We build teaching and competition robots and sell them through dealers to schools, colleges and clubs.
We need a camera-guided, self-driving racing car with four wheels that students can program, race and repair.

1. Volume is 3,000 cars a year. We mould plastics and turn small metal parts. The toolroom is small, so places that can share a piece should share it. Assembly is by hand.
2. Ready to drive, it fits a crate compartment 290 long, 180 wide and 200 mm high, with the front wheels at any angle. It weighs no more than 1.3 kg.
3. It reaches 4.5 m/s on the level and climbs a 1 in 10 ramp continuously.
4. It drives a full circle inside 1.1 m.
5. It carries a Jetson Nano 4 GB computer: board 100 x 80 mm, M2.5 holes on 86 x 58, 10 W at 5 V. A wireless card with two rod antennas (1/4-36 thread) goes with it.
6. It carries our 160 degree camera: board 25 x 24 mm, M2 holes on 21 x 12.5. The camera must see the floor from 50 mm ahead of the nose, and the horizon in the same picture.
7. It drives for 45 minutes on a charge. It uses the 18650 cells that dealers stock (18.4 x 65 mm) at 7.4 V, and they charge in the car.
8. It runs on track mats in dusty halls, over joints 3 mm high, also while braking.
9. It survives driving into a wall at 2 m/s. A knock on a wheel must not strip the steering.
10. It stops by itself if the computer falls silent, and one switch cuts everything.
11. Teams can clip light bodywork or race numbers to it, front and rear.
12. Dealers replace cells and any broken piece with hand tools.

# The design

## What the needs come to

- **Ramp:** at 1.3 kg the slope takes 12.8 N × 0.1 = 1.3 N. Rolling at about 5% adds 0.6 N, so the tyres must push with 1.9 N without a pause.
- **Speed:** 4.5 m/s on a 49 mm wheel is 1,750 rpm.
- **Wall:** I expect a car of 1.1 kg, so ½ × 1.1 × 2² = 2.2 J must go somewhere soft.
- **Charge:** the computer and fan take about 12 W. A motor giving 16 W at 60% efficiency takes 26 W, so the total is 38 W.

## Five choices that fix the layout

| Question | Taken | Rejected, and why |
|---|---|---|
| Size | 1/16: wheelbase 172, track 125 | 1/10: about 190 wide, the crate gives 180 |
| Driven wheels | all four, one motor | rear only: about half the weight grips |
| Cells | four, 2 × 2, under a board above the chassis | two on the floor: 18.5 Wh at 2.5 Ah a cell, 29 minutes |
| Steering | servo, two bellcranks, spring-loaded saver | servo straight to the tie rods: the centre shaft is in the way, and knocks reach its gears |
| Camera | mast, lens 122 high | bumper, 40 high: a line 1 m ahead lies 2° below the horizon, not 7° |

The bay left of the centre shaft is 37 wide. It holds two cells or the speed controller, not four cells and the controller. So the cell holder, 21.5 high, hangs under the power board on 22 mm spacers, and the computer stands on top. This lifts the centre of gravity to an estimated 45 mm. With half a track of 62.5 mm, the car tips at 62.5/45 = 1.4 g, beyond what I expect the tyres to hold.

## One motor, four wheels

A 380 motor gives 10 mN m continuously at 15,000 rpm, and 65 mN m at stall. An 18-tooth pinion drives a 53-tooth spur, and 13-tooth bevels drive 32-tooth crown wheels: 7.25 to 1.

- **Speed:** 15,000/7.25 = 2,070 rpm, or 5.3 m/s.
- **Push:** 0.010 × 7.25/0.0245 = 3.0 N, about 2.4 N after losses, against 1.9 N.
- **Worst torque:** with one axle free and the other's wheels jammed, stall puts 0.065 × 7.25/2 = 0.24 N m into each jammed wheel. The half shaft's 2.4 mm neck then sees 16 × 240/(π × 2.4³) = 88 MPa in shear, which steel bears.

Both gearboxes are the same, turned end for end, so both axles turn the same way. They are closed against dust except at the shafts, where the bearings have shields but no seals. Sixteen ball bearings carry pinions, differentials and wheels. The motor's boss sits in a reamed seat of an aluminium plate, and a fence on the floor places that plate; together they fix the gear mesh.

## Steering round a shaft

The bellcranks stand at y ±28. Their drag link passes 6 mm under the front gearbox's drive hub. At 22° the 19.5 mm servo horn moves its ball 7.3 mm, which turns the 14 mm saver arm 31°. The inner wheel then stands at 28.5° and the outer at 25.5°. The rear axle's middle runs on a radius of about 340 mm, and the bumper's outer corner on 450 mm.

Turning the wheels at rest takes 2 × 2.7 N × 10.5 mm = 57 mN m. The saver holds to 150 mN m and gives way by 220. The servo offers 0.59 × 14/19.5 = 0.42 N m there, so the saver yields before the servo stalls.

## Seven millimetres off the floor

Each wheel has a lower arm, an upper link and an oil shock. A front spring of 2 N/mm, with four working coils of 1.1 mm wire and fitted 2.6 mm short, gives 5.2 N. The rear springs are the same. Through levers of 15.6 and 31 mm it holds up 2.6 N at the wheel, about a quarter of the car. The front wheels move 6.5 mm up and 4 mm down.

## Looking over the nose

From the lens, floor 50 mm ahead of the foam lies 51° down. A tilt of 27° puts that line and the horizon at similar angles from the picture's middle. The mast is one bent strip of 2 mm aluminium, with an acrylic sheet between it and the camera board.

## Meeting a wall

Foam stands 5.5 mm ahead of the tray that carries it. A hit pushes the tray's back wall against the gearbox's pin holder. It lands higher than the holder, so it also tips the tray, whose foot then catches behind a lip of the chassis. The two screws only hold the tray down.

## Materials and processes

At 3,000 a year, moulds suit most shaped pieces. They ask for draft, even walls and few slides.

| Pieces | Material | Process |
|---|---|---|
| Chassis, deck, gearboxes, towers, hubs, cranks | PA6-GF30 | injection moulded; crank bores reamed |
| Front lower arms, ball ends | PA6, since their sockets stretch over balls | injection moulded |
| Saver arm, shock guide and piston | acetal | injection moulded |
| Wheels; tyres | ABS; natural rubber | moulded |
| Bumper foam; tyre inserts | foam | moulded; cut from tube |
| Bevel and differential gears | zinc | die cast |
| Cups, axles, half shafts, links, balls | 11SMnPb30 | turned |
| Spur; motor pinion | C45; brass | turned and hobbed |
| Shock rods, knurled pins | stainless 303 | ground bar, turned |
| Motor plate; mast | 6061; 5052 | laser-cut; the mast also bent |
| Power board | FR4 | etched and soldered |

Motor, servo, speed controller, microcontroller, computer, camera, fan, bearings, cells and screws are bought.

## Power and leads

A T plug feeds the speed controller, whose own 6 V output feeds the servo, so steering current does not load the computer's 5 V supply. A six-wire link takes 5 V and data to the computer. The camera's ribbon arches over the mast. A resetting 5 A fuse guards the motor, which draws 14 A at stall.

A microcontroller on the power board turns the computer's commands into pulses for speed controller and servo. If none comes for 0.2 s while the car drives forwards, it sends full brake for 2 s and then ends the pulses. The speed controller brakes before it reverses, so a held brake pulse does not drive the car backwards. In reverse, which the microcontroller holds to 1 m/s, it ends the pulses at once.

The program that we load on the computer passes commands on only while a laptop, linked through the wireless card, has reported within 0.5 s and its stop button is not pressed.

## Building and repairing

Onto the chassis go bellcranks, gearboxes, arms with hubs, tie rods, servo and motor. The steering plate, shocks, controller, deck, bumper and wheels follow, then power board, computer and camera. Most pieces that a student can break come off with screws, clips or snapped balls; a tyre is glued on and goes with its wheel.

## Check against the brief

| Need | Verdict |
|---|---|
| 1 Shared pieces | Met where shape allows: gearboxes serve both ends, arms both sides; front knuckles need a left and a right |
| 2 Size | Met: 255 long, 176 high, 150 wide, 160 at full lock, inside 290, 200 and 180 |
| 2 Mass | 1.1 kg estimated; to be weighed |
| 3 Speed, ramp | Met by calculation: 5.3 m/s against 4.5; 2.4 N against 1.9 N |
| 4 Circle | Met: 0.9 m against 1.1 m |
| 5 Computer, antennas | Met: holes 86 x 58, two 1/4-36 sockets. Supply open: the 5 V regulator has yet to be drawn on the power board. The link's one ground pin carries up to 3 A, against about 12/5 = 2.4 A |
| 6 View | Met: the horizon lies 27° above the picture's middle and the floor line 24° below, and a 160° lens on a 4:3 sensor sees about 0.6 × 80 = 48° each way; the front body posts show at the lower left and right |
| 7 Charge | To be tested: 37 Wh/38 W = 58 minutes with 2.5 Ah cells. Charging in the car stays open: the 8.4 V jack has yet to be drawn on the power board |
| 8 Mat joints | Met by calculation: nose 6.7 mm up at steady speed, an estimated 4.2 mm when braking at 0.8 g. Springs of 1.15 N/mm would dip 4.4 mm and leave 2.3 mm, 0.7 mm too little; at 2 N/mm the dip is 4.4 × 1.15/2 = 2.5 mm, for a harder ride |
| 8 Dust | Open: spur and motor pinion run bare, the spur above a slot in the floor; they need a cover, then a test in dust |
| 9 Wall | To be tested: 2.2 J over 5.5 mm averages 400 N, and more in truth, as foam never closes fully. Tray, pin holder and lip must first be worked out for it; the crate leaves 35 mm for deeper foam |
| 9 Knocks | Saver yields at 0.22 N m; to be tested |
| 10 Stopping | One switch: open, as the slide switch that is to cut the whole supply isn't in the model yet. Silent computer: met by calculation on the level, but how far the car then rolls is to be tested. On rolling drag alone it would coast 5.3²/(2 × 0.05 × 9.81) = 29 m, so the microcontroller brakes the motor before it ends the pulses. The braked motor can skid the tyres down to about 3 m/s and fades below that, so I count half of 0.8 g: 0.2 × 5.3 + 5.3²/(2 × 0.4 × 9.81) = 4.6 m. In reverse it coasts 0.2 × 1 + 1²/(2 × 0.05 × 9.81) = 1.2 m. The laptop's stop button works the same way; a lost link takes 0.5 s longer to notice, 7.3 m in all. But 5.3 m/s is the speed at full continuous torque; on the level the motor runs faster, so the microcontroller must cap forward speed too. **Missed on the 1 in 10 ramp:** the slope's 1.3 N beats the 0.6 N of rolling, so the car rolls down once the pulses end. It still needs a speed controller that also brakes at neutral, and neutral pulses held instead of ended. The braked motor, which holds back with about 16 N at 5.3 m/s, then lets the car creep down at 5.3 × 0.7/16 = 0.2 m/s |
| 11 Bodywork | Met: four posts with cross holes |
| 12 Repair | Met with hand tools, but cells come out only after computer and board |

Other weak spots: the foam is 121 wide and the tyres 143, so an offset hit lands on a tyre: the foam must grow wider, or arm and knuckle be worked out for the blow. The gearboxes have no shaft seals; if dust gets in, they need sealed bearings. The six-wire plugs have no key and go on by colour. Reversed, one puts 5 V on the data pins, so both ends need a keyed shroud.

design.py (build123d, millimetres) builds the pieces and their assembly, and ends with product, the parts list, where each made piece names the folder of its shop programs. Its other words: bodies: what moves as one, the first standing still; joins: how the copies of a body hold; joints: a tree, each at 0 in the pose drawn; stops: copies that meet at the end of a range; loops: pins that close a linkage; couples: gears, screws, belts and cables; rolls: how it runs on the floor; springs: their two ends; cables: drawn only; order: each copy with the way it comes from, and how far; show: about six seconds of the product at work; along: threaded on before the wire is fixed; yearly: how many are made in a year; spec: the ratings, loads, sizes and flows of such a product; drives: what moves each axis; tools: tool points with their payload. Part 1 of 4:

FILE: design.py
"""A camera-guided 1/16 racing car: four-wheel-drive chassis, power board, computer and camera mast. x is forward."""
import math
from collections import defaultdict

from build123d import *


DRAFT = 0.7
CUT = Mode.SUBTRACT
SIDES = (1, -1)  # left, right
ACROSS, SIDEWAYS = Plane.YZ, Plane.XZ  # sketches in (y, z) and in (x, z)

# Screws for plastics
PILOT, CLEAR, SUNK = 2.05, 2.8, 5.1  # for 2.6: pilot, clearance hole, countersink
SMALL_PILOT, SMALL_CLEAR = 1.7, 2.3  # for 2.2
BOSS = 5.4
COARSE, TAP_ROOM, ROOT = {2: 0.4, 2.5: 0.45, 3: 0.5}, 1.6, 0.38  # ISO pitches; pitches that a tap drill runs on; root radius as a share of the diameter
PLAY, SLIP = 0.2, 0.15  # moulded holes: round what moves, and round what stands still
LEAD = 0.3  # lead-in chamfers

# Chassis
UNDER, FLOOR, RIM, TUB_HALF = 7, 9.5, 13, 49
DECK, DECK_TOP = 39.5, 41.5
DECK_SCREW = (55.5, 8.2)
STRAP_Z, STRAP_T = 22.5, 2.5
STRAP_POSTS = ((-64.5, 33), (47.5, 42.5))
SEAT_HIGH, FOOT_D, STRAP_FLAT = 1.5, 5.6, 2.2  # the floor's seats for posts and motor mount; the posts' feet
CLIP_WIRE = 0.8
CLIP_Z = STRAP_Z + STRAP_T + 0.5

# Wheels
FRONT_X, REAR_X, AXLE_Z, HUB_Y = 85, -87, 24.5, 52
TYRE_W, RIM_D, SEAT_D, SPOKE_PAIRS = 18, 41.2, 39.4, 6
TREADS, TREAD_HALF, TREAD_DEEP = 14, 6, 0.5
WHEEL_IN = 1.5  # from the hub's pivots to the wheel's inner face, which passes outside the tie rod's eye
HEX_AF, HEX_FROM, HEX_TO, HEX_PIN, WHEEL_WEB, AXLE_END = 10, 10.5, 15.1, 11.7, 2.3, 23
HUB_BEARINGS = (4.1, 7.8)
SMALL_BEARING, LARGE_BEARING = (5, 8, 2.5), (8, 12, 3.5)  # MR85 and MR128
SMALL_SEAT, CASE_JOURNAL, CROWN_JOURNAL = SMALL_BEARING[1] - 0.04, LARGE_BEARING[0] + 0.02, LARGE_BEARING[0] + 0.005

# Gearboxes: x is measured from the differential, away from the middle of the car
BOX_X, DIFF_Z, BOX_HALF, BOX_TOP, BOX_WALL = 87, 26, 13, 45.5, 2.2
BOX_IN, BOX_OUT, BOX_NOSE = -16.4, 20.5, -21.5
COLUMN = (-17.5, 9.2)
FOOT_IN, FOOT_OUT, FOOT_Y = -12, 15.8, 5.5
DOWEL, DOWEL_D = (-5, 7.5), 3  # two pegs of the floor place each housing
COLUMN_PILOT, CHEEK = (2.7, 2.42), (14.2, 32)  # for a 3 mm screw: at the mouth and at the floor; the cover's cheeks: half width, top
PINION_BEARINGS, DIFF_BEARING = (14.2, 19), 8.4
HOLDER_T, HOLDER_SCREW_Y = 3.6, 13
TOWER_T, FLANGE_T, TOWER_SCREW, MOUNT_SCREW, MOUNT_LUG = 3.6, 3, (15.5, 49.5), (12.4, 59.5), 2.8
SPIGOT_D, SPIGOT_LONG, FOOT_DEEP = 4.4, 1, 6.05

# Gears
SPUR_M, PINION_TEETH, SPUR_TEETH, BACKLASH = 0.6, 18, 53, 0.06
BEVEL_M, BEVEL_TEETH, CROWN_TEETH, BEVEL_FACE = 0.8, 13, 32, 3.2
DIFF_M, SIDE_TEETH, PLANET_TEETH, DIFF_FACE = 0.7, 14, 10, 2
RATIO = SPUR_TEETH / PINION_TEETH * CROWN_TEETH / BEVEL_TEETH
CASE_D, CASE_ROOM, CASE_BACK, CASE_HUB = 18.4, 5.7, 8, 11.9
CROWN_SCREWS = [(7.3 * math.cos(math.radians(a)), 7.3 * math.sin(math.radians(a))) for a in (62, 118, 242, 298)]
SIDE_TOE, SIDE_FLOOR, CUP_FLAT = 3, 3.8, 1.6
CUP_FROM, CUP_FLOOR, CUP_END, CUP_BORE, DRIVE_SLOT, CUP_SLOT = 12.1, 15.3, 22, 5.1, 2.3, 2.8
CUP_SLOT_FLOOR, AXLE_SLOT_FLOOR = CUP_FLOOR + 0.5, 3
HALF_SHAFT, DRIVE_BALL, AXLE_MOUTH, AXLE_FLOOR = 34, 5, -2.3, 2.7
SOCKET_FROM, SOCKET_LONG, SOCKET_SET, SOCKET_SLOT, SPUR_FACE = 21.6, 17.4, 7.7, 12.9, (0.4, 4.4)
PINION_FLAT, PINION_END, PINION_SHANK = 26.1, 32.5, 4.97
SHAFT_D, SHAFT_HALF, SHAFT_PIN = 4.9, 54, 50.5

# Motor
MOTOR_D, MOTOR_LONG, MOTOR_SHAFT, MOTOR_SCREWS = 27.7, 37.8, 2.3, 8
MOTOR_HOLES = (10.03, 2.7)  # 380 motor: boss 10, two M2.5 on 16; the reamed seat of the boss fixes the mesh
MESH = SPUR_M * (PINION_TEETH + SPUR_TEETH) / 2 + 0.05  # it may close by 0.2 before the teeth bind
MOTOR_X, MOTOR_Z, MOUNT_T = -54.5, 24, 4
MOTOR_Y = -math.sqrt(MESH ** 2 - (DIFF_Z - MOTOR_Z) ** 2)
MOUNT_TOP_Y, MOUNT_FEET_Y, MOUNT_EDGES = -12.4, (-13, -35), (-8.5, -40.5)
MOUNT_TAPS = [(MOUNT_TOP_Y, DECK, -1), *[(y, FLOOR, 1) for y in MOUNT_FEET_Y]]
PINION_FROM, PINION_FACE, PINION_LONG, PINION_SET = 6.1, 4.6, 9, 6.8
SINK_LONG, SINK_FINS = 23, 13

# Suspension
HINGE_Y, HINGE_Z, HINGE_D, PIN_GRIP, ARM_T = 21, 14, 2.5, 0.025, 4
UPPER_PIN, UPRIGHT_PIN, CROSS_PIN = (HINGE_D, 24, 20.8, 23.7), (HINGE_D, 16, 9, 12), (2, 18, 15.2, 17.8)  # diameter, length, knurl from and to
HUB_BALL = 12.1  # from the axle to the hub's upper and lower pivots
UPRIGHT_IN = 1.5  # the rear pivots lie this far inside the half shaft's ball
UPPER_Y, LINK_Y, UPPER_Z = 22.5, 20.5, 37.5
BALL_D, BALL_SEAT, BALL_TOP, EYE_D, EYE_T, EYE_LIP = 4.8, 3.1, 2, 7, 2.6, 0.14
LONG_END, SHORT_END, SHORT_THREAD, ROD_RELIEF, ROD_GAP = 11.9, 8, 4, 0.9, 0.6  # ROD_GAP: how far each end can still be drawn in
LINK_ROD, SERVO_ROD, TIE_ROD = (5, 2.5, 6.6), (20.4, 2.5, 6.6), (3.2, 2, ROD_RELIEF + SHORT_THREAD)  # the spindle's length, the thread, each end's length
STUD_THREAD, STUD_RELIEF, STUD_HEX, LUG_HALF = 6.2, 1.1, 1.5, 2.5
STUD_D, SHOCK_STUD_D, STUD_SHANK = 2.5, 3, 1.2  # the shocks' studs have a plain shank in the tower's face, and no relief
STUD_BOSS = STUD_THREAD + 0.1
LINK_X = LUG_HALF + BALL_SEAT
FRONT_ARM = math.hypot(HUB_Y - HINGE_Y, HINGE_Z - AXLE_Z + HUB_BALL)
REAR_ARM = math.hypot(HUB_Y - UPRIGHT_IN - HINGE_Y, HINGE_Z - AXLE_Z + HUB_BALL)
UPPER_SOCKET, LONG_TAP, SHORT_TAP = 11.4, 6.6, 4.3

# Shocks: lengths are measured down from the upper ball. The car stands level
SHOCK_X, SHOCK_LONG, SHOCK_DROOP, SHOCK_BUMP = 11, 48.5, 2, 3.4
SHOCK_STUD_HEX = SHOCK_X - TOWER_T - BALL_SEAT
SHOCK_ARM, SHOCK_LEAN = {"front": 18, "rear": 20}, {"front": 27, "rear": 20}
CAP_AF, CAP_TOP, CAP_ROOF, CAP_THREAD, CAP_END = 12, 5.5, 6.5, 8.3, 13
BODY_TOP, BODY_THREAD, BODY_FLOOR, SEALS, BODY_END, PISTON = 8.6, 12.1, 26, (27, 30.2), 32, (22, 24)
GUIDE_FROM, GUIDE_LEDGE, HOOK_HALF, ROD_BORE = 27.5, 28.8, 1.4, 2.5 + PLAY
SPRING_FROM, SPRING_TO, SPRING_D, SPRING_WIRE, SPRING_FREE = 15, 38.5, 13.4, 1.1, 26.1  # four working coils give 2 N/mm

# Steering
POST_X, POST_Y, POST_AF, POST_TAP = 52, 28, 6, 7
POST_FOOT, POST_TOP = FLOOR + 2, DECK_TOP - 0.5  # the hexagon's top, and the end that carries the washer
STEER_BORE, STEER_PIN = 4, 3.94  # the reamed bores of cranks and drag link; the posts and bushes in them
CRANK_ARM, DRAG_ARM = 16, 11.5  # at the knuckles' stops, steering arm and tie rod stay 2 short of a straight line
DRAG_Z, DRAG_T, BUSH_FLANGE = 12.4, 2.5, (6, 0.5)
STEER_ARM, STEER_BOSS = (-19, -3), 2.3
STOP_FINGER, STOP_LONG, STEER_STOP = (-14.4, -6.7), 13.2, 31  # the inner wheel's finger meets its lower arm at this angle
TIE_Z = AXLE_Z + STEER_BOSS + BALL_SEAT
SAVER_Z, SAVER_SPRING, SAVER_ARM, SAVER_BALL_Z, CRANK_TOP = 19.5, (24, 34), 14, 36.5, 36.8
SAVER_D, SLEEVE_D, SAVER_NUT, SAVER_WIRE, SAVER_FREE = 12.8, 6, (SAVER_SPRING[1], CRANK_TOP - 0.1), 1.1, 17.5
CAM_HIGH, CAM_SPAN, SAVER_TURN = 3.2, 50, 45  # the V: its height, degrees of ramp each way, and the turn at which the hub meets the nut
SAVER_HUB = SAVER_NUT[0] - CAM_HIGH * SAVER_TURN / CAM_SPAN
SERVO_X, SERVO_Y, SERVO_Z, SERVO_EARS, SERVO_POST_Y = 6.7, -30.5, 19.8, (-7.7, 41.3), -20.5
HORN, HORN_PLATE, SPLINE_D, SPLINE_TEETH, SPLINE_TOP = 19.5, (19.5, 22), 5.9, 25, 17.5
HORN_TOP = HORN_PLATE[1] + 2.5
HORN_SEAT = HORN_TOP - STUD_BOSS
LOCK = (-22, 22.5)  # what the controller uses of the servo's travel, to the left and to the right: 28.5 degrees at the inner wheel, 25.5 at the outer

# Bumper and body posts
TRAY_TOP, FOAM_T, PLATE_T = 18.5, 15, 2.5
PLATE_Z = TRAY_TOP + FOAM_T
TRAY_BACK = BOX_X + BOX_OUT + HOLDER_T
TRAY_SCREW, TRAY_FOOT, NOSE_HALF, NOSE_LIP = (114.7, 12), 117.5, 17, 2  # the tray's foot stands on the tub's nose, between pin holder and lip; the nose is flat
BUMPER_POST, BUMPER_SCREW_X, FRONT_POST_LONG = (123.5, 28.5), 118.6, 45.5
REAR_POST, REAR_POST_Z, REAR_POST_LONG, BODY_POST_D, POST_PITCH = (19, 17), 44.5, 34.5, 4.8, 4
MOUNT_Z = 54.5

# Power board and computer
SPACER_D, SPACER_LONG, BOARD_T = 6.4, 22, 1.6
BOARD_Z = DECK_TOP + SPACER_LONG
BOARD_TOP = BOARD_Z + BOARD_T
SPACERS = [(x, s * y) for x, y in ((POST_X, POST_Y), (-BOX_X - COLUMN[0], COLUMN[1])) for s in SIDES]
ANTENNAS = [(-66.5, s * 36.4) for s in SIDES]
MAST_HOLES = [(63.1, s * 14.5) for s in SIDES]
STANDOFFS, STANDOFF_LONG = [(x, y) for x in (-38.7, 47.3) for y in (-35, 23)], 5  # Jetson Nano: M2.5 on 86 x 58
SPARE_HOLES = [(x, -39.3) for x in (-28, 21)]  # for another computer
CARRIER_Z = BOARD_TOP + STANDOFF_LONG
CELLS_X, CELL_PITCH, CELL_DROP, TAB_Y = -3, 19.2, 10.8, 36.6
CELL_ROW = [CELLS_X + (k - 1.5) * CELL_PITCH for k in range(4)]
PITCH = 2.54
LINK_HEADER, SERVO_HEADERS, T_PLUG, DISPLAY = (-56.5, 23.5), [(39.7, 33), (39.7 + PITCH, 33)], (-68.5, 22.5), (-58.5, -3)
MODULE, MODULE_Z, SINK_Z, FAN_Z, FAN_PITCH = (3.2, -19.3), 7.6, 11.4, 29.9, 32  # heights above the carrier's underside
MODULE_SCREWS = [(MODULE[0] + s * 32.2, -36.5) for s in SIDES]
GPIO, FAN_HEADER, RADIO, CAMERA_PORT_X = (-38.7, -6), (-14, 15), (3, -21), 45.5

# Mast and camera
MAST_X, MAST_T, MAST_R, MAST_FOOT, MAST_KNEE, MAST_HEAD, MAST_TILT = 70.8, 2, 2, 57, 55.4, 26.5, 27
MAST_WIDE, MAST_NARROW, MAST_TAPER = 41, 25, 45
CAMERA_HOLES, LENS_UP, CAMERA_FROM, CAMERA_HIGH, INSULATOR_T, CAMERA_T = [(v, s * 10.5) for v in (4.5, 17) for s in SIDES], 11, 2.3, 24, 2, 1.2
CAMERA_FACE = Plane((MAST_X, 0, BOARD_TOP + MAST_KNEE), (math.sin(math.radians(MAST_TILT)), 0, math.cos(math.radians(MAST_TILT))), (math.cos(math.radians(MAST_TILT)), 0, -math.sin(math.radians(MAST_TILT))))


def polar(radius, degrees):
    return radius * math.cos(math.radians(degrees)), radius * math.sin(math.radians(degrees))


def arm_slope(end):
    return -math.degrees(math.asin((HINGE_Z - AXLE_Z + HUB_BALL) / (FRONT_ARM if end == "front" else REAR_ARM)))


def shock_eyes(end):
    """(y, z) of a shock's lower and upper ball."""
    (y, z), (up, inward) = polar(SHOCK_ARM[end], arm_slope(end)), polar(SHOCK_LONG, SHOCK_LEAN[end])
    return (HINGE_Y + y, HINGE_Z + z), (HINGE_Y + y - inward, HINGE_Z + z + up)


def arm_range(end):
    """The arm's swing between the shock's two stops."""
    y, z = shock_eyes(end)[1]
    arm, span = SHOCK_ARM[end], math.hypot(y - HINGE_Y, z - HINGE_Z)
    angle = lambda shock: math.degrees(math.acos((arm ** 2 + span ** 2 - shock ** 2) / (2 * arm * span)))
    return [round(angle(SHOCK_LONG) - angle(SHOCK_LONG - stroke), 2) for stroke in (-SHOCK_DROOP, SHOCK_BUMP)]


# Sketches and features

def outline(*corners):
    """A face through corners (x, y) or (x, y, radius)."""
    with BuildSketch() as sketch:
        Polygon(*[corner[:2] for corner in corners], align=None)
        for x, y, radius in (corner for corner in corners if len(corner) == 3):
            fillet(sketch.vertices().sort_by_distance((x, y, 0))[0], radius)
    return sketch.sketch.face()


def mirrored(*half):
    """A face from its corners on the side of +y."""
    return outline(*half, *[(x, -y, *rest) for x, y, *rest in half[::-1] if y])


def rect(x0, x1, y0, y1, *radius):
    return outline((x0, y0, *radius), (x1, y0, *radius), (x1, y1, *radius), (x0, y1, *radius))


def hull(*circles):
    """The face inside a belt round circles (x, y, radius)."""
    if sum(a[0] * b[1] - b[0] * a[1] for a, b in zip(circles, circles[1:] + circles[:1])) < -1e-6:
        circles = circles[::-1]
    pairs = list(zip(circles, circles[1:] + circles[:1]))
    turns = [math.degrees(math.atan2(b[1] - a[1], b[0] - a[0]) - math.acos((a[2] - b[2]) / math.dist(a[:2], b[:2]))) for a, b in pairs]
    with BuildSketch() as sketch:
        with BuildLine():
            for (a, b), before, after in zip(pairs, turns[-1:] + turns, turns):
                CenterArc(a[:2], a[2], before, (after - before) % 360)
                Line(Vector(a[:2]) + polar(a[2], after), Vector(b[:2]) + polar(b[2], after))
        make_face()
    return sketch.sketch.face()


def hexagon(across_flats, turn=0):
    return outline(*[polar(across_flats / math.sqrt(3), turn + 60 * k) for k in range(6)])


def prism(face, start, end, plane=Plane.XY, draft=DRAFT):
    """The face extruded along the plane's normal, narrowing from start to end."""
    height = abs(end - start)
    solid = Solid.extrude(face, (0, 0, height))
    if draft:
        solid = solid.draft(solid.faces().filter_by(lambda side: side.bounding_box().size.Z > height / 2), Plane.XY, draft)
    return plane.offset(start).location * (solid if end > start else solid.mirror(Plane.XY))


def slab(face, start, end, plane=Plane.XY, mode=Mode.ADD, draft=DRAFT):
    add(prism(face, start, end, plane, draft), mode=mode)


def plate(face, start, end, plane=Plane.XY, mode=Mode.ADD):
    slab(face, start, end, plane, mode, 0)


def web(face, half, plane=Plane.XY, middle=0):
    """Drafted both ways from the parting."""
    add([prism(face, middle, middle + way * half, plane) for way in SIDES])


def block(x, y, z, mode=Mode.ADD):
    add(Solid.make_box(abs(x[1] - x[0]), abs(y[1] - y[0]), abs(z[1] - z[0]), Plane((min(x), min(y), min(z)))), mode=mode)


def round_bar(d, start, end, tip=None):
    way = Vector(end) - Vector(start)
    plane = Plane(start, z_dir=way)
    return Solid.make_cylinder(d / 2, way.length, plane) if tip is None else Solid.make_cone(d / 2, tip / 2, way.length, plane)


def rod(d, start, end, tip=None, mode=Mode.ADD):
    add(round_bar(d, start, end, tip), mode=mode)


def peg(d, start, end, mode=Mode.ADD):
    rod(d, start, end, d - 2 * math.tan(math.radians(DRAFT)) * math.dist(start, end), mode)


def bore(d, start, end, tip=None):
    rod(d, start, end, tip, CUT)


def holes(d, points, z0, z1):
    add([round_bar(d, (x, y, z0), (x, y, z1)) for x, y in points], mode=CUT)


def tap_hole(mouth, way, depth, d=2.5):
    """A coarse thread, with its tap drill running on."""
    bore(d, mouth, Vector(mouth) + Vector(way) * depth)
    bore(d - COARSE[d], mouth, Vector(mouth) + Vector(way) * (depth + TAP_ROOM * COARSE[d]))


def lead_in(d, mouth, way, size=LEAD):
    bore(d + 2 * size, mouth, Vector(mouth) + Vector(way) * size, d)


def countersink(mouth, way, depth, d=CLEAR, head=SUNK):
    mouth, way = Vector(mouth), Vector(way)
    add([round_bar(d, mouth, mouth + way * depth), round_bar(head, mouth, mouth + way * (head - d) / 2, d)], mode=CUT)


def spun(*profile):
    """The solid that a profile of (radius, z) sweeps about z."""
    return revolve(Plane.XZ * outline(*profile), Axis.Z, mode=Mode.PRIVATE).solid()


def turned(*profile, mode=Mode.ADD):
    add(spun(*profile), mode=mode)


def ball_neck(d, neck, below, top, collar=None):
    """A ball, cut flat at top, on a neck of that radius which ends below it, or runs out into a collar; the coves are R0.5."""
    with BuildSketch() as section:
        with BuildLine():
            tip, throat = (math.sqrt(d * d / 4 - top ** 2), top), (neck, -math.sqrt(d * d / 4 - neck ** 2))
            ThreePointArc(tip, (d / 2, 0), throat)
            Polyline(throat, (neck, -below), *([(collar, -below), (collar, -below - 0.4), (0, -below - 0.4)] if collar else [(0, -below)]), (0, top), tip)
        make_face()
        fillet(section.vertices().sort_by_distance((*throat, 0))[:1] + section.vertices().sort_by_distance((neck, -below, 0))[:bool(collar)], 0.5)
    return revolve(Plane.XZ * section.sketch.face(), Axis.Z, mode=Mode.PRIVATE).solid()


def ball_socket(centre=(0, 0, 0), axis=(0, 0, 1)):
    """A seat that snaps over a ball; its lip stretches by 6%, which unfilled nylon bears."""
    radius, mouth = BALL_D / 2 + 0.05, BALL_D / 2 - EYE_LIP
    lip = math.sqrt(radius ** 2 - mouth ** 2)
    with BuildSketch(Plane.XZ) as section:
        with BuildLine():
            Polyline((mouth, lip), (mouth, EYE_T), (0, EYE_T), (0, -EYE_T), (mouth, -EYE_T), (mouth, -lip))
            ThreePointArc((mouth, -lip), (radius, 0), (mouth, lip))
        make_face()
    add(Plane(centre, z_dir=axis).location * revolve(section.sketch, Axis.Z, mode=Mode.PRIVATE), mode=CUT)


def flank(module, teeth, radius, pressure, backlash):
    """Half the angle that an involute tooth spans at a radius."""
    pitch, angle = module * teeth / 2, math.radians(pressure)
    here = math.acos(min(1, pitch * math.cos(angle) / radius))
    return math.degrees((math.pi * module / 2 - backlash) / (2 * pitch) + math.tan(angle) - angle - math.tan(here) + here)


def spur_face(module, teeth):
    pitch = module * teeth / 2
    root, tip = pitch - 1.25 * module, pitch + module
    base = max(root, pitch * math.cos(math.radians(20)))
    radii = (base, (base + tip) / 2, tip)
    spans = [flank(module, teeth, radius, 20, BACKLASH) for radius in radii]
    with BuildSketch() as sketch:
        with BuildLine():
            for at in (360 * k / teeth for k in range(teeth)):
                for way in SIDES:
                    ThreePointArc(*[polar(radius, at + way * span) for radius, span in zip(radii, spans)])
                    if base > root:
                        Line(polar(root, at + way * spans[0]), polar(base, at + way * spans[0]))
                CenterArc((0, 0), tip, at - spans[2], 2 * spans[2])
                CenterArc((0, 0), root, at + spans[0], 360 / teeth - 2 * spans[0])
        make_face()
    return sketch.sketch.face()


def bevel_teeth(module, teeth, mate, face, back, toe):
    """A straight bevel wheel with its apex at the origin and a gap toward +x; 25 degree flanks. toe and back: its two flat faces."""
    cone = math.degrees(math.atan2(teeth, mate))
    length = module * math.hypot(teeth, mate) / 2
    (cos, sin), inner = polar(1, cone), 1 - face / length
    virtual = module * teeth / 2 / cos
    at = lambda height, share=1: (share * (length * sin + height * cos), share * (length * cos - height * sin))
    tip, root = 0.95 * module, -1.25 * module
    turned((0, toe), (at(root, inner)[0] - 0.2, toe), at(tip, inner), at(tip), (at(tip)[0] + (back - at(tip)[1]) * math.tan(math.radians(DRAFT)), back), (0, back))

    def gap(share):
        points = []
        for radius in (virtual + root, virtual, virtual + tip + 0.25):
            span = 180 * module / (2 * virtual) - flank(module, teeth / cos, radius, 25, 0.1)
            height, side = polar(radius, span)
            points.append((*at(height - virtual, share), share * side))
        left, right = ([Vector(r, way * side, z) for r, z, side in points] for way in SIDES)
        return Wire([Edge.make_three_point_arc(*left), Edge.make_line(left[2], right[2]), Edge.make_three_point_arc(*right[::-1]), Edge.make_line(right[0], left[0])])

    space = Solid.make_loft([gap(inner - 0.15), gap(1.45)], ruled=True)
    add([space.rotate(Axis.Z, 360 * k / teeth) for k in range(teeth)], mode=CUT)


def spline_face(play=0):
    """Hobby servo spline, 25 teeth on 5.9."""
    return outline(*[polar(SPLINE_D / 2 - 0.3 * (k % 2) + play, 180 * k / SPLINE_TEETH) for k in range(2 * SPLINE_TEETH)])


# Chassis

BOX_SCREWS = [(end * (BOX_X + x), s * FOOT_Y) for end in SIDES for x in (FOOT_IN, FOOT_OUT) for s in SIDES]
TRAY_SCREWS = [(TRAY_SCREW[0], s * TRAY_SCREW[1]) for s in SIDES]
FLOOR_SCREWS = BOX_SCREWS + TRAY_SCREWS + [(x, SERVO_POST_Y) for x in SERVO_EARS] + list(STRAP_POSTS)
FLOOR_BOLTS = [(MOTOR_X - MOUNT_T / 2, y) for y in MOUNT_FEET_Y] + [(POST_X, s * POST_Y) for s in SIDES]
NOSE_X = TRAY_FOOT + SLIP + NOSE_LIP
SPUR_X = -BOX_X + SOCKET_FROM + sum(SPUR_FACE) / 2


def floor_seats():
    """Pegs, sockets and a fence that place what is screwed on from below."""
    top, (inner, outer) = FLOOR + SEAT_HIGH, MOUNT_EDGES
    for x, y in ((end * (BOX_X + DOWEL[0]), s * DOWEL[1]) for end in SIDES for s in SIDES):
        add(Pos(x, y) * spun((0, FLOOR), (DOWEL_D / 2, FLOOR), (DOWEL_D / 2, top), (DOWEL_D / 2 - LEAD, top + LEAD), (0, top + LEAD)))
    back, front, end = MOTOR_X - MOUNT_T - 0.1, MOTOR_X + 0.1, inner + 0.1
    plate(outline((back, outer + 2), (back, end), (front, end), (front, end - 4), (front + 1.4, end - 4), (front + 1.4, end + 1.4), (back - 1.4, end + 1.4), (back - 1.4, outer + 2)), FLOOR, top)
    for x, y in FLOOR_BOLTS[2:]:
        rod(POST_AF + 4, (x, y, FLOOR), (x, y, top))
        add(Pos(x, y) * prism(hexagon(POST_AF + SLIP), FLOOR, top, draft=0), mode=CUT)
        add(Pos(x, y) * prism(hexagon(POST_AF + SLIP + 2 * LEAD), top, top - LEAD, draft=45), mode=CUT)
    for x, y in ((x, SERVO_POST_Y) for x in SERVO_EARS):
        rod(FOOT_D + 2.8, (x, y, FLOOR), (x, y, top))
        holes(FOOT_D + SLIP, [(x, y)], FLOOR, top)
        lead_in(FOOT_D + SLIP, (x, y, top), (0, 0, -1))
        block((x - 1.3, x + 1.3), (y, y - FOOT_D), (FLOOR, top), CUT)  # the post's web clocks it
    for (x, y), (wall_x, wall_y) in zip(STRAP_POSTS, ((-1.6, 0.6), (1.2, 1.2))):
        plate(hull((x, y, FOOT_D / 2 + 1.4), (x + wall_x, y + wall_y, FOOT_D / 2 + 1.4)), FLOOR, top)
        add(round_bar(FOOT_D + SLIP, (x, y, FLOOR), (x, y, top)) & Solid.make_box(9, 9, 9, Plane((x - STRAP_FLAT - SLIP / 2, y - 4.5, FLOOR))), mode=CUT)
        lead_in(FOOT_D + SLIP, (x, y, top), (0, 0, -1))


def make_chassis():
    with BuildPart() as tub:
        slab(mirrored((-111, NOSE_HALF, 2), (-75, NOSE_HALF, 2), (-74.5, 25, 3), (-66, TUB_HALF, 3), (52.5, TUB_HALF, 3), (69, 24, 3), (69.5, NOSE_HALF, 2), (NOSE_X, NOSE_HALF, 1)), UNDER, RIM)
        slab(mirrored((-120, 35), (-68.8, 35), (-64.6, TUB_HALF - 2, 1.5), (51.4, TUB_HALF - 2, 1.5), (57.3, 38), (NOSE_X - NOSE_LIP, 38)), RIM, FLOOR, mode=CUT)
        block((TRAY_FOOT, NOSE_X), (-NOSE_HALF, NOSE_HALF), (FLOOR + NOSE_LIP, RIM), CUT)
        for x0, x1, y0, y1 in ((-52, 44, 8, 9.6), (-52, -50.4, 9, 47.5), (34, 35.6, 9, 47.5)):  # ribs round the controller's bay
            plate(rect(x0, x1, y0, y1), FLOOR, FLOOR + 2.5)
        floor_seats()
        plate(rect(SPUR_X - 2.7, SPUR_X + 2.7, -7, 7, 1), UNDER, FLOOR, mode=CUT)  # room for the spur
        for x, y in FLOOR_SCREWS:
            countersink((x, y, UNDER), (0, 0, 1), FLOOR - UNDER)
        for x, y in FLOOR_BOLTS:
            countersink((x, y, UNDER), (0, 0, 1), FLOOR - UNDER, 2.7, 5.7)
    return tub.part


def make_upper_deck():
    with BuildPart() as deck:
        slab(outline((-73.2, 12.5, 2), (-73.2, -12.5, 2), (-64.5, -16.5, 4), (-54.2, -16.5, 1.5), (-54.2, -11.3, 1.5), (-25.5, -11.3, 2), (-23.5, -18.3, 3), (-7.5, -25, 6), (14.5, -19.5, 40),
                     (41, -25, 6), (52.3, -18.5, 2), (52.3, -13, 1), (58.6, -13, 1), (58.6, 13, 1), (52.3, 13, 1), (52.3, 18.3, 2), (-36, 18.3, 3), (-40, 14.8, 3), (-55, 14.8, 6), (-64, 17.2, 6)), DECK, DECK_TOP)
        for window in (rect(SPUR_X - 3.2, SPUR_X + 3.2, -12.3, 12.3, 2.5),
                       outline((-44, 4.5, 1), (-44, -5.4, 1), (-28.8, -5.4, 0.8), (-28.8, -3, 0.8)),
                       outline((-39, 9.8, 1.2), (-21, -0.3, 3), (-2.5, 9.8, 1.2)), outline((-1, 9.8, 1.2), (19.3, -0.8, 3), (37, 9.8, 1.2)),
                       outline((-5.3, 4.8, 1.2), (-5.3, -14.5, 1.2), (13.8, -3.2, 1.5)), outline((12.5, -10, 1.2), (36.5, -15.5, 3), (42, -13, 2), (42, 6.8, 1.5))):
            plate(window, DECK, DECK_TOP, mode=CUT)
        holes(3.2, SPACERS[2:], DECK, DECK_TOP)
        holes(CLEAR, [(MOTOR_X - MOUNT_T / 2, MOUNT_TOP_Y), *[(DECK_SCREW[0], s * DECK_SCREW[1]) for s in SIDES]], DECK, DECK_TOP)
        for x in SERVO_EARS:
            countersink((x, SERVO_POST_Y, DECK_TOP), (0, 0, -1), DECK_TOP - DECK)
    return deck.part


def make_battery_strap():
    (x0, y0), (x1, y1) = STRAP_POSTS
    top = STRAP_Z + STRAP_T
    with BuildPart() as strap:
        slab(outline((x0 - 4.5, y0 + 3, 3.5), (x0 - 4.5, y0 - 4.5, 3.5), (-50, 28, 6), (-40, 15, 5), (30, 15, 5), (37, 34, 5), (x1 + 4.5, y1 - 4.5, 3.5), (x1 + 4.5, y1 + 4, 3.5), (-6, 49, 20), (-28, 49, 10), (-49, 42, 10)), STRAP_Z, top)
        plate(rect(-29, 21, 20.5, 43, 2), STRAP_Z, top, mode=CUT)
        for recess, window in ((outline((-45, 39.5, 1.5), (-45, 28, 1.5), (-39, 20.5, 1.5), (-33.5, 20.5, 1.5), (-33.5, 43, 1.5)), outline((-42.5, 37, 1), (-42.5, 29, 1), (-36.3, 23, 0.5), (-36.3, 39, 1))),
                               (outline((24, 20.5, 1), (28.5, 20.5, 1), (33, 34, 2), (33, 41.5, 1.5), (24, 42.5, 1.5)), rect(26, 30, 31, 39.5, 1))):
            plate(recess, top - 1, top, mode=CUT)
            plate(window, STRAP_Z, top, mode=CUT)
        holes(4.3, STRAP_POSTS, STRAP_Z, top)
    return strap.part


def make_strap_post():
    with BuildPart() as post:
        turned((PILOT / 2, FLOOR), (FOOT_D / 2, FLOOR), (FOOT_D / 2, STRAP_Z), (2, STRAP_Z), (2, 28), (1.2, 29.5), (0, 29.5), (0, STRAP_Z - 2), (PILOT / 2, STRAP_Z - 2))
        block((-FOOT_D, -STRAP_FLAT), (-3, 3), (FLOOR, FLOOR + SEAT_HIGH + 0.2), CUT)
        bore(CLIP_WIRE + 0.3, (-3, 0, CLIP_Z), (3, 0, CLIP_Z))
    return post.part


# Gearboxes

def gearbox_shell(way, side, room, reach, foot, hole, cheeks=False):
    """What housing and cover share: walls, half seats for the differential, and the bosses for the floor's and the pin holders' screws."""
    plan = lambda half, far: mirrored((0, half), (far, half - abs(far) * math.tan(math.radians(DRAFT))))
    inside = prism(plan(BOX_HALF - BOX_WALL, reach), UNDER, BOX_TOP, draft=0) & prism(room, -BOX_HALF, BOX_HALF, SIDEWAYS, 0)
    profile = prism(side, -BOX_HALF - 2, BOX_HALF + 2, SIDEWAYS, 0)
    shell = (prism(plan(BOX_HALF, reach), UNDER, BOX_TOP + 1, draft=0) & profile).solid()
    if cheeks:
        shell = shell.fillet(1.2, [edge for edge in shell.edges() if abs(edge.center().Y) > 1 and edge.center().X > 1 and edge.center().Z > FLOOR + 1])
        add(prism(rect(-CHEEK[0], CHEEK[0], HINGE_Z + 0.5, CHEEK[1], 1), 0, reach, ACROSS) & profile.translate((-0.3, 0, 0)) & Solid.make_box(30, 40, 40, Plane((0, -20, 0))))
    add(shell)
    for s in SIDES:
        add(Plane((0, 0, DIFF_Z), (1, 0, 0), (0, s, 0)).location * spun((0, 11), (8, 11), (8, 14.1), (0, 14.3)) & Solid.make_box(10, 40, 40, Plane((min(0, 10 * way), -20, 6))))
        peg(5.8, (0, s * HOLDER_SCREW_Y, HINGE_Z), (reach, s * HOLDER_SCREW_Y, HINGE_Z))
    add(inside - [prism(rect(s * 8.6, s * 14, DIFF_Z - 7.8, DIFF_Z + 7.8, 1), reach, 0, ACROSS) for s in SIDES], mode=CUT)
    for s in SIDES:
        wall = reach - way * 1
        slab(outline((foot - way * 2.5, s * FOOT_Y - 2.5, 2.2), (foot - way * 2.5, s * FOOT_Y + 2.5, 2.2), (wall, s * FOOT_Y + 2.6), (wall, s * FOOT_Y - 2.6)), FLOOR + 1, FLOOR + 6.8)
        bore(PILOT, (foot, s * FOOT_Y, FLOOR), (foot, s * FOOT_Y, FLOOR + FOOT_DEEP))
        for mouth in (0, reach):
            bore(hole + 0.15, (mouth, s * HOLDER_SCREW_Y, HINGE_Z), (reach / 2, s * HOLDER_SCREW_Y, HINGE_Z), hole - 0.05)
    bore(LARGE_BEARING[1], (0, -CASE_HUB - 0.1, DIFF_Z), (0, CASE_HUB + 0.1, DIFF_Z))
    bore(10.4, (0, -15, DIFF_Z), (0, 15, DIFF_Z))


def make_gear_housing():
    (x, y), low, inner = COLUMN, FLOOR + BOX_WALL, -PINION_BEARINGS[0]
    with BuildPart() as housing:
        gearbox_shell(-1, outline((0, FLOOR), (0, BOX_TOP), (-11, BOX_TOP - 0.2, 3), (-13.6, DECK), (BOX_IN, DECK), (BOX_IN, FLOOR)),
                      outline((0, low), (0, BOX_TOP - BOX_WALL), (-9.5, BOX_TOP - BOX_WALL - 0.2, 1.5), (-12.1, DECK - 2), (inner, DECK - 2.2), (inner, low + 0.2)), BOX_IN, FOOT_IN, PILOT)
        peg(11, (BOX_IN, 0, DIFF_Z), (BOX_NOSE, 0, DIFF_Z))
        plate(rect(-y, y, DIFF_Z - 1.5, DIFF_Z + 1.5), BOX_IN, BOX_IN - 2.8, ACROSS)
        slab(rect(-TOWER_SCREW[0] - 3.4, TOWER_SCREW[0] + 3.4, BOX_TOP + 0.6, TOWER_SCREW[1] + 3.4, 2.5), 0, -FLANGE_T, ACROSS)
        block((0, -FLANGE_T), (-BOX_HALF + 0.5, BOX_HALF - 0.5), (BOX_TOP - 1, BOX_TOP + 1))
        for s in SIDES:
            plate(outline((BOX_IN, s * y - 2.85), (BOX_IN, s * y + 2.85), (x - 2.8, s * y + 2.8, 2.6), (x - 2.8, s * y - 2.8, 2.6)), 23, DECK)
            bore(COLUMN_PILOT[0], (x, s * y, DECK), (x, s * y, 24.4), COLUMN_PILOT[1])
            holes(DOWEL_D + 0.1, [(DOWEL[0], s * DOWEL[1])], FLOOR, low + 0.3)
            bore(SMALL_CLEAR, (0, s * TOWER_SCREW[0], TOWER_SCREW[1]), (-FLANGE_T, s * TOWER_SCREW[0], TOWER_SCREW[1]))
            peg(SPIGOT_D + PLAY, (0, s * TOWER_SCREW[0], TOWER_SCREW[1]), (-SPIGOT_LONG, s * TOWER_SCREW[0], TOWER_SCREW[1]), CUT)
        bore(7, (-13, 0, DIFF_Z), (BOX_NOSE, 0, DIFF_Z))
        for start in PINION_BEARINGS:
            bore(SMALL_SEAT, (-start, 0, DIFF_Z), (-start - SMALL_BEARING[2], 0, DIFF_Z))
        for mouth, inward in ((inner, -1), (BOX_NOSE, 1)):
            lead_in(SMALL_SEAT, (mouth, 0, DIFF_Z), (inward, 0, 0))
    return housing.part


def make_gear_cover():
    low, inner = FLOOR + BOX_WALL, BOX_OUT - BOX_WALL
    with BuildPart() as cover:
        gearbox_shell(1, outline((0, FLOOR), (0, BOX_TOP), (16, BOX_TOP - 0.3, 8), (BOX_OUT, 20, 10), (BOX_OUT, FLOOR)),
                      outline((0, low), (0, BOX_TOP - BOX_WALL), (14.15, BOX_TOP - BOX_WALL - 0.27, 5.8), (inner, 19.8, 7.8), (inner, low + 0.25)), BOX_OUT, FOOT_OUT, CLEAR, True)
        block((0, 1.2), (-5.8, 5.8), (BOX_TOP - 1, BOX_TOP + 2))  # tongue that the tower holds
        for s in SIDES:
            slab(rect(s * 8.3, s * 10.7, 23.5, 29.5), 18.3, 20.8, ACROSS)
            for z in (23.5, 29.5):  # pads for a wing
                slab(rect(s * 7.5, s * 11.5, z - 2, z + 2, 1.2), 18.3, 21.6, ACROSS)
                bore(1.6, (21.6, s * 9.5, z), (19, s * 9.5, z))
    return cover.part


def make_pin_holder():
    with BuildPart() as holder:
        slab(hull((-HINGE_Y, 0, 4.3), (HINGE_Y, 0, 4.3)), 0, HOLDER_T)
        for s in SIDES:
            rod(6.4, (s * HINGE_Y, 0, HOLDER_T), (s * HINGE_Y, 0, HOLDER_T + 0.6), 5)
            bore(HINGE_D + SLIP, (s * HINGE_Y, 0, 0), (s * HINGE_Y, 0, 2.7))
            lead_in(HINGE_D + SLIP, (s * HINGE_Y, 0, 0), (0, 0, 1))
            countersink((s * HOLDER_SCREW_Y, 0, HOLDER_T), (0, 0, -1), HOLDER_T)
    return holder.part


def tower_taps(end):
    """y, z, thread and both ends of the holes for ball studs, and the length of their plain mouths."""
    seat = BALL_SEAT + STUD_HEX - LINK_X
    taps = [(*shock_eyes(end)[1], SHOCK_STUD_D, TOWER_T - STUD_BOSS, TOWER_T, STUD_SHANK + 0.1)] + [(LINK_Y, UPPER_Z, STUD_D, seat, seat + STUD_BOSS, 0)] * (end == "rear")
    return [(s * y, *rest) for y, *rest in taps for s in SIDES]


def tower(end, pivot_y, top):
    """A shock tower: a bar over the gearbox, ears for the shocks and legs for the upper pivots."""
    y, z = shock_eyes(end)[1]
    slab(rect(-15, 15, BOX_TOP + 0.2, top), 0, TOWER_T, ACROSS)
    for s in SIDES:
        slab(hull((s * 15.5, 50.5, 4.4), (s * y, z, 3.4)), 0, TOWER_T, ACROSS)
        slab(hull((s * 17.2, 48.5, 3.5), (s * pivot_y, UPPER_Z, 3.3)), 0, TOWER_T, ACROSS)
        peg(SPIGOT_D, (0, s * TOWER_SCREW[0], TOWER_SCREW[1]), (-SPIGOT_LONG, s * TOWER_SCREW[0], TOWER_SCREW[1]))
        bore(SMALL_PILOT, (-SPIGOT_LONG, s * TOWER_SCREW[0], TOWER_SCREW[1]), (TOWER_T, s * TOWER_SCREW[0], TOWER_SCREW[1]))
        plate(rect(s * 0.9, s * 12.3, 48.2, top - 2, 0.8), TOWER_T, TOWER_T - 1.4, ACROSS, CUT)
    for y, z, d, inner, outer, _ in tower_taps(end):
        for x in (inner, outer):
            peg(2 * d + 0.4, (0, y, z), (x, y, z))
        bore(d, (inner, y, z), (outer, y, z))
    block((0, 1.25), (-6, 6), (BOX_TOP, BOX_TOP + 2.1), CUT)


def make_front_tower():
    y, z = shock_eyes("front")[1]
    with BuildPart() as front:
        for s in SIDES:
            slab(hull((s * (y + 0.6), z - 0.6, 3), (s * (y + 4.4), z + 1.2, 3.1)), 0, TOWER_T, ACROSS)
        tower("front", UPPER_Y, 54.5)
        for s in SIDES:
            bore(2, (0, s * (y + 4.6), z + 1.2), (TOWER_T, s * (y + 4.6), z + 1.2))  # a second place for the shock
            bore(HINGE_D - PIN_GRIP, (0, s * UPPER_Y, UPPER_Z), (TOWER_T, s * UPPER_Y, UPPER_Z))
    return front.part


def make_rear_tower():
    y, z = MOUNT_SCREW
    with BuildPart() as rear:
        for s in SIDES:
            slab(hull((s * y, z, 3.2), (s * (y + 0.8), 54, 3.6)), 0, TOWER_T, ACROSS)
            peg(BOSS, (0, s * y, z), (-1.7, s * y, z))
        tower("rear", LINK_Y, 55.5)
        for s in SIDES:
            bore(PILOT, (-1.7, s * y, z), (TOWER_T, s * y, z))
    return rear.part


# Drive

def journal(d):
    """The hub of a differential, for an MR128 bearing, with the room for a side gear's boss."""
    turned((0, CASE_BACK), (4.5, CASE_BACK), (4.5, DIFF_BEARING), (d / 2, DIFF_BEARING), (d / 2, DIFF_BEARING + 2.4), (3.85, CASE_HUB), (0, CASE_HUB))
    bore(6.2, (0, 0, CASE_ROOM), (0, 0, 7.3))
    bore(4 + PLAY, (0, 0, CASE_ROOM), (0, 0, CASE_HUB))


def make_crown_wheel():
    with BuildPart() as crown:
        bevel_teeth(BEVEL_M, CROWN_TEETH, BEVEL_TEETH, BEVEL_FACE, CASE_BACK, 4.9)
        bore(CASE_D + 0.1, (0, 0, 3), (0, 0, CASE_ROOM))
        journal(CROWN_JOURNAL)
        for x, y in CROWN_SCREWS:
            countersink((x, y, CASE_BACK), (0, 0, -1), CASE_BACK - CASE_ROOM, 1.8, 3.3)
    return crown.part


def make_differential_case():
    with BuildPart() as case:
        peg(CASE_D, (0, 0, -CASE_ROOM), (0, 0, CASE_BACK))
        peg(11.5, (0, 0, -CASE_ROOM), (0, 0, CASE_ROOM), CUT)
        slab(rect(-5.9, 5.9, -4.5, 4.5, 0.5), -CASE_ROOM, CASE_ROOM, mode=CUT, draft=0.55)
        journal(CASE_JOURNAL)
        bore(1.98, (-CASE_D / 2, 0, 0), (CASE_D / 2, 0, 0))
        holes(1.3, CROWN_SCREWS, -CASE_ROOM, 0)
    return case.part


def make_bevel_pinion():
    back, end = PINION_BEARINGS[0] - 0.3, PINION_END
    with BuildPart() as pinion:
        bevel_teeth(BEVEL_M, BEVEL_TEETH, CROWN_TEETH, BEVEL_FACE, back, 10.1)
        turned((0, back), (2.95, back), (2.95, PINION_BEARINGS[0]), (2.5, PINION_BEARINGS[0]), (2.5, SOCKET_FROM - 0.1), (PINION_SHANK / 2, SOCKET_FROM), (PINION_SHANK / 2, end - LEAD), (2.2, end), (0, end))
        block((-3, 3), (2, 3), (PINION_FLAT, end), CUT)  # flat for the set screw
    return pinion.part


def make_side_gear():
    with BuildPart() as gear:
        bevel_teeth(DIFF_M, SIDE_TEETH, PLANET_TEETH, DIFF_FACE, CASE_ROOM - 0.1, SIDE_TOE)
        rod(6, (0, 0, CASE_ROOM - 0.1), (0, 0, 7.2))
        add(round_bar(4.1, (0, 0, SIDE_FLOOR), (0, 0, 8)) & Solid.make_box(6, 3 + CUP_FLAT + 0.05, 8, Plane((-3, -3, 1))), mode=CUT)
        bore(2.2, (0, 0, SIDE_TOE), (0, 0, SIDE_FLOOR))
    return gear.part


def make_planet_gear():
    with BuildPart() as gear:
        bevel_teeth(DIFF_M, PLANET_TEETH, SIDE_TEETH, DIFF_FACE, CASE_ROOM, 3.6)
        bore(2.1, (0, 0, 2), (0, 0, CASE_ROOM))
    return gear.part


def make_output_cup():
    start = SIDE_FLOOR
    with BuildPart() as cup:
        turned((0, start), (1.8, start), (2, start + 0.2), (2, CUP_FROM), (3.6, CUP_FROM), (3.9, CUP_FROM + 0.3), (3.9, CUP_END), (3.2, CUP_END), (CUP_BORE / 2, CUP_END - 0.65), (CUP_BORE / 2, CUP_FLOOR), (0, CUP_FLOOR))
        block((-3, 3), (CUP_FLAT, 3), (start, 7.3), CUT)
        block((-DRIVE_SLOT / 2, DRIVE_SLOT / 2), (-5, 5), (CUP_SLOT_FLOOR, CUP_END), CUT)
        bore(2, (0, 0, start), (0, 0, start + 5.8))
        bore(1.6, (0, 0, start), (0, 0, start + 7))
    return cup.part


def make_half_shaft():
    with BuildPart() as shaft:
        add(ball_neck(DRIVE_BALL, 1.2, HALF_SHAFT / 2, 2.2).mirror(Plane.XY))
        add(Pos(0, 0, HALF_SHAFT) * ball_neck(DRIVE_BALL, 1.2, HALF_SHAFT / 2, 2.2))
        for z in (0, HALF_SHAFT):
            bore(1.98, (-3, 0, z), (3, 0, z))
            lead_in(1.98, (-DRIVE_BALL / 2, 0, z), (1, 0, 0), 2 * LEAD)
    return shaft.part


def make_stub_axle():
    seat, step = HUB_BEARINGS[0], HEX_TO - 1.2
    with BuildPart() as axle:
        turned((0, AXLE_FLOOR), (CUP_BORE / 2, AXLE_FLOOR), (CUP_BORE / 2, AXLE_MOUTH + 0.95), (3.5, AXLE_MOUTH), (3.9, AXLE_MOUTH), (3.9, seat - 0.3), (2.95, seat - 0.3), (2.95, seat), (2.5, seat), (2.5, step - 0.2), (2.3, step),
               (1.5, step), (1.5, step + 1.5), (2, step + 1.5), (2, AXLE_END - 0.5), (1.5, AXLE_END), (0, AXLE_END))
        block((-5, 5), (-CUP_SLOT / 2, CUP_SLOT / 2), (AXLE_MOUTH, AXLE_SLOT_FLOOR), CUT)
        bore(2.05, (-3, 0, HEX_PIN), (3, 0, HEX_PIN))
    return axle.part


def drive_socket():
    """A hub that a set screw holds on the bevel pinion, slotted for the centre shaft's pin."""
    turned((2.5, 0), (3.1, 0), (3.1, SPUR_FACE[0]), (5, SPUR_FACE[0]), (5, SOCKET_LONG), (2.5, SOCKET_LONG))
    bore(5, (0, 0, 0), (0, 0, SOCKET_LONG))
    lead_in(5, (0, 0, 0), (0, 0, 1))
    lead_in(5, (0, 0, SOCKET_LONG), (0, 0, -1), 2 * LEAD)
    block((-6, 6), (-DRIVE_SLOT / 2, DRIVE_SLOT / 2), (SOCKET_SLOT, SOCKET_LONG), CUT)
    bore(3, (0, 0, SOCKET_SET), (0, 6, SOCKET_SET))


def make_drive_cup():
    with BuildPart() as cup:
        drive_socket()
    return cup.part


def make_spur_gear():
    with BuildPart() as spur:
        plate(spur_face(SPUR_M, SPUR_TEETH), *SPUR_FACE)
        drive_socket()
    return spur.part

def make_motor_pinion():
    with BuildPart() as pinion:
        plate(spur_face(SPUR_M, PINION_TEETH), 0, PINION_FACE)
        rod(8, (0, 0, PINION_FACE), (0, 0, PINION_LONG))
        bore(MOTOR_SHAFT + 0.05, (0, 0, 0), (0, 0, PINION_LONG))
        bore(3, (0, 0, PINION_SET), (0, 5, PINION_SET))
    return pinion.part


def make_centre_shaft():
    with BuildPart() as shaft:
        rod(SHAFT_D, (0, 0, -SHAFT_HALF), (0, 0, SHAFT_HALF))
        chamfer(shaft.edges().filter_by(GeomType.CIRCLE), LEAD)
        for s in SIDES:
            bore(1.98, (-3, 0, s * SHAFT_PIN), (3, 0, s * SHAFT_PIN))
            lead_in(1.98, (-SHAFT_D / 2, 0, s * SHAFT_PIN), (1, 0, 0), 2 * LEAD)
    return shaft.part


def motor_mount_face():
    inner, outer = MOUNT_EDGES
    return outline((inner, FLOOR, 1), (inner, DECK, 1), (-17, DECK, 1), (-20, 35.8, 3), (-27, 35.8, 3), (-32, 38.2, 1), (outer, 25, 3), (outer, FLOOR, 1))


def make_motor_mount():
    with BuildPart() as mount:
        plate(motor_mount_face(), 0, MOUNT_T)
        holes(MOTOR_HOLES[0], [(MOTOR_Y, MOTOR_Z)], 0, MOUNT_T)
        lead_in(MOTOR_HOLES[0], (MOTOR_Y, MOTOR_Z, MOUNT_T), (0, 0, -1))
        holes(MOTOR_HOLES[1], [(MOTOR_Y, MOTOR_Z + s * MOTOR_SCREWS) for s in SIDES], 0, MOUNT_T)
        for y, z, way in MOUNT_TAPS:
            bore(2.5, (y, z, MOUNT_T / 2), (y, z + way * 5, MOUNT_T / 2))
            bore(2.05, (y, z, MOUNT_T / 2), (y, z + way * 6.5, MOUNT_T / 2))
    return mount.part


def heat_sink_face():
    """A sprung C of 208 degrees with tapered fins, 0.15 a side closer than the can that it grips; +x is outboard."""
    inner, tip = MOTOR_D / 2 - 0.15, 17.7
    outer = inner + 0.8
    fins = [-44 + 13 * k for k in range(SINK_FINS)]
    with BuildSketch() as section:
        Circle(outer)
        Polygon((0, 0), *[polar(30, a) for a in (-74, -25, 25, 75, 134)], align=None, mode=Mode.INTERSECT)
        for a in fins:
            Polygon(polar(inner, a - 1.9), polar(tip, a - 1.1), polar(tip, a + 1.1), polar(inner, a + 1.9), align=None)
        Circle(inner, mode=CUT)
    return section.sketch.face()


def make_motor_heat_sink():
    with BuildPart() as sink:
        plate(heat_sink_face(), 0, SINK_LONG)
    return sink.part



ARM_ENDS = (BOX_IN + 0.2, BOX_OUT - 0.2)


def lower_arm(way, end, edge, windows):
    """way: +1 if the shock is ahead. The origin is on the hinge, beside the differential."""
    flip = lambda corners: [(way * x, *rest) for x, *rest in corners]
    web(outline(*flip(edge)), ARM_T / 2)
    for window in windows:
        plate(outline(*flip(window)), -ARM_T, ARM_T, mode=CUT)
    for x0, x1 in ((ARM_ENDS[0], -8.5), (12.5, ARM_ENDS[1])):
        rod(6, (way * x0, 0, 0), (way * x1, 0, 0))
    y, face = SHOCK_ARM[end], SHOCK_X - BALL_SEAT
    rod(4.8, (way * (face - 5.5), y, 0), (way * face, y, 0))
    bore(SMALL_PILOT, (way * face, y, 0), (way * (face - 4.9), y, 0))
    bore(HINGE_D + PLAY, (-25, 0, 0), (25, 0, 0))
    for x, inward in zip(ARM_ENDS, SIDES):
        lead_in(HINGE_D + PLAY, (way * x, 0, 0), (way * inward, 0, 0))


def make_front_arm():
    x = FRONT_X - BOX_X
    with BuildPart() as arm:
        lower_arm(1, "front", [(-15.7, 0), (-15.7, 4, 2), (x - 3.3, 26), (x + 3.3, 26), (7.5, 21, 1), (7.5, 12.5, 1), (19.8, 3.5, 1), (19.8, 0), (13, 0), (12, 3, 1), (-8, 3, 1), (-9, 0)],
                  [[(-11, 6, 0.8), (-3.5, 6, 0.8), (-7, 13, 0.8)], [(0.5, 6, 0.8), (11.5, 6, 0.8), (3.7, 11.6, 0.8)], [(-1.3, 9, 0.8), (0.8, 14.5, 0.8), (0, 21.5, 0.8), (-3.4, 21.5, 0.8), (-4.8, 15.7, 0.8)]])
        plate(hull((x, 26, 3.2), (x, FRONT_ARM, EYE_D / 2)), -EYE_T / 2, EYE_T / 2)
        ball_socket((x, FRONT_ARM, 0))
    return arm.part


def make_rear_arm():
    with BuildPart() as arm:
        lower_arm(-1, "rear", [(-15.7, 0), (-15.7, 2.5, 1), (-12.5, 5, 2), (-7.7, 25, 2), (-7.7, REAR_ARM), (7.5, REAR_ARM), (7.5, 14, 1), (19.8, 3.5, 1), (19.8, 0), (13, 0), (12, 3, 1), (-8, 3, 1), (-9, 0)],
                  [[(-9.5, 6, 0.8), (-1.5, 6, 0.8), (-6.8, 16.5, 0.8)], [(2.5, 6, 0.8), (12.5, 6, 0.8), (4.5, 12.8, 0.8)], [(0.2, 9, 0.8), (1.6, 15, 0.8), (0.5, 22, 0.8), (-5, 22, 0.8), (-5, 19, 0.8)]])
        rod(5.4, (-8.2, REAR_ARM, 0), (8, REAR_ARM, 0))
        plate(rect(-4.4, 4.4, REAR_ARM - 4.2, REAR_ARM + 5, 0.6), -3, 3, mode=CUT)
        bore(HINGE_D + PLAY, (-9, REAR_ARM, 0), (9, REAR_ARM, 0))
    return arm.part


def make_upper_arm():
    near, far = BOX_X - FRONT_X - 0.2, BOX_X + COLUMN[0] + 1 - FRONT_X
    with BuildPart() as arm:
        web(outline((far + 2, 0), (far + 2, 4.5, 1), (-2, UPPER_SOCKET - 0.3), (near - 0.2, UPPER_SOCKET - 0.3), (near - 0.2, 0)), ARM_T / 2)
        rod(5.6, (far, 0, 0), (near, 0, 0))
        rod(3.2, (0, 3, 0), (0, 6, 0), 4.8)
        rod(4.8, (0, 6, 0), (0, UPPER_SOCKET, 0))
        holes(2.6, [(-6.2, 5.2)], -3, 3)
        bore(HINGE_D + PLAY, (far, 0, 0), (near, 0, 0))
        tap_hole((0, UPPER_SOCKET, 0), (0, -1, 0), LONG_TAP)
    return arm.part


HUB_IN, HUB_OUT = -2.8, HUB_BEARINGS[1] + SMALL_BEARING[2]


def hub_barrel():
    add(spun((0, HUB_IN), (6.2, HUB_IN), (6.2, 3.5), (5.7, 5), (5.7, HUB_OUT), (0, HUB_OUT)).rotate(Axis.X, -90))


def hub_bore():
    """Room for the axle's cup, and two MR85 seats with a shoulder between."""
    (first, second), seat = HUB_BEARINGS, SMALL_SEAT / 2
    add(spun((0, HUB_IN), (4.9, HUB_IN), (4.4, HUB_IN + 0.8), (4.3, first - 0.3), (seat, first), (seat, first + SMALL_BEARING[2]), (3.6, first + SMALL_BEARING[2]), (3.6, second), (seat, second), (seat, HUB_OUT - LEAD), (seat + LEAD, HUB_OUT), (0, HUB_OUT)).rotate(Axis.X, -90), mode=CUT)


def knuckle(down):
    """A finger under the steering arm meets the lower arm's rear edge, over the whole spring travel. down: its way along z."""
    (x, y), (stop_x, stop_y) = STEER_ARM, STOP_FINGER
    with BuildPart() as part:
        hub_barrel()
        web(hull((-5, 1.5, 2.6), (-11.5, -0.6, 2.2)), 1.8)
        web(hull((-11.5, -0.6, 2.15), (x + 0.5, y, 2.3)), 1.8)
        for z in (-1.7, STOP_LONG):
            slab(hull((stop_x, stop_y, 1.7), (stop_x - 0.6, stop_y + 3.2, 1.7)), 0, down * z)
        for s in SIDES:
            peg(5.2, (0, 0, 0), (0, 0, s * (HUB_BALL - BALL_SEAT)))
            peg(BOSS, (x, y, 0), (x, y, s * STEER_BOSS))
        hub_bore()
        holes(SMALL_PILOT, [(0, 0), STEER_ARM], -10, 10)
    return part.part


def make_knuckle():  # the left one
    return knuckle(-1)


def make_right_knuckle():
    return knuckle(1)


def make_upright():
    with BuildPart() as upright:
        hub_barrel()
        for s, half in ((1, LUG_HALF), (-1, 4.2)):
            z = s * HUB_BALL
            web(hull((0.4, s * 5, 2.9), (-UPRIGHT_IN, z, 2.4)), 1.8, ACROSS)
            for way in SIDES:
                peg(BOSS, (0, -UPRIGHT_IN, z), (way * half, -UPRIGHT_IN, z))
            bore(SMALL_PILOT if s > 0 else HINGE_D - PIN_GRIP, (-5, -UPRIGHT_IN, z), (5, -UPRIGHT_IN, z))
        hub_bore()
    return upright.part


def ball_end(length, depth, d):
    """The nylon closes up behind the tap and grips the rod like a lock nut's ring, so a turnbuckle stays as it is set."""
    with BuildPart() as end:
        rod(EYE_D, (0, 0, -EYE_T / 2), (0, 0, EYE_T / 2))
        rod(2.4, (2.3, 0, 0), (4.5, 0, 0), 4.6)
        rod(4.6, (4.5, 0, 0), (length, 0, 0))
        ball_socket()
        tap_hole((length, 0, 0), (-1, 0, 0), depth, d)
    return end.part


def make_long_ball_end():
    return ball_end(LONG_END, LONG_TAP, 2.5)


def make_short_ball_end():
    return ball_end(SHORT_END, SHORT_TAP, 2)


def make_long_left_hand_end():  # the same moulding, tapped left-handed
    return make_long_ball_end()


def make_short_left_hand_end():
    return make_short_ball_end()


def make_pivot_ball():
    with BuildPart() as pivot:
        add(ball_neck(BALL_D, 1.55, BALL_SEAT - 0.4, BALL_TOP, 2.3))
        bore(2.25, (0, 0, -BALL_SEAT), (0, 0, BALL_TOP))
    return pivot.part
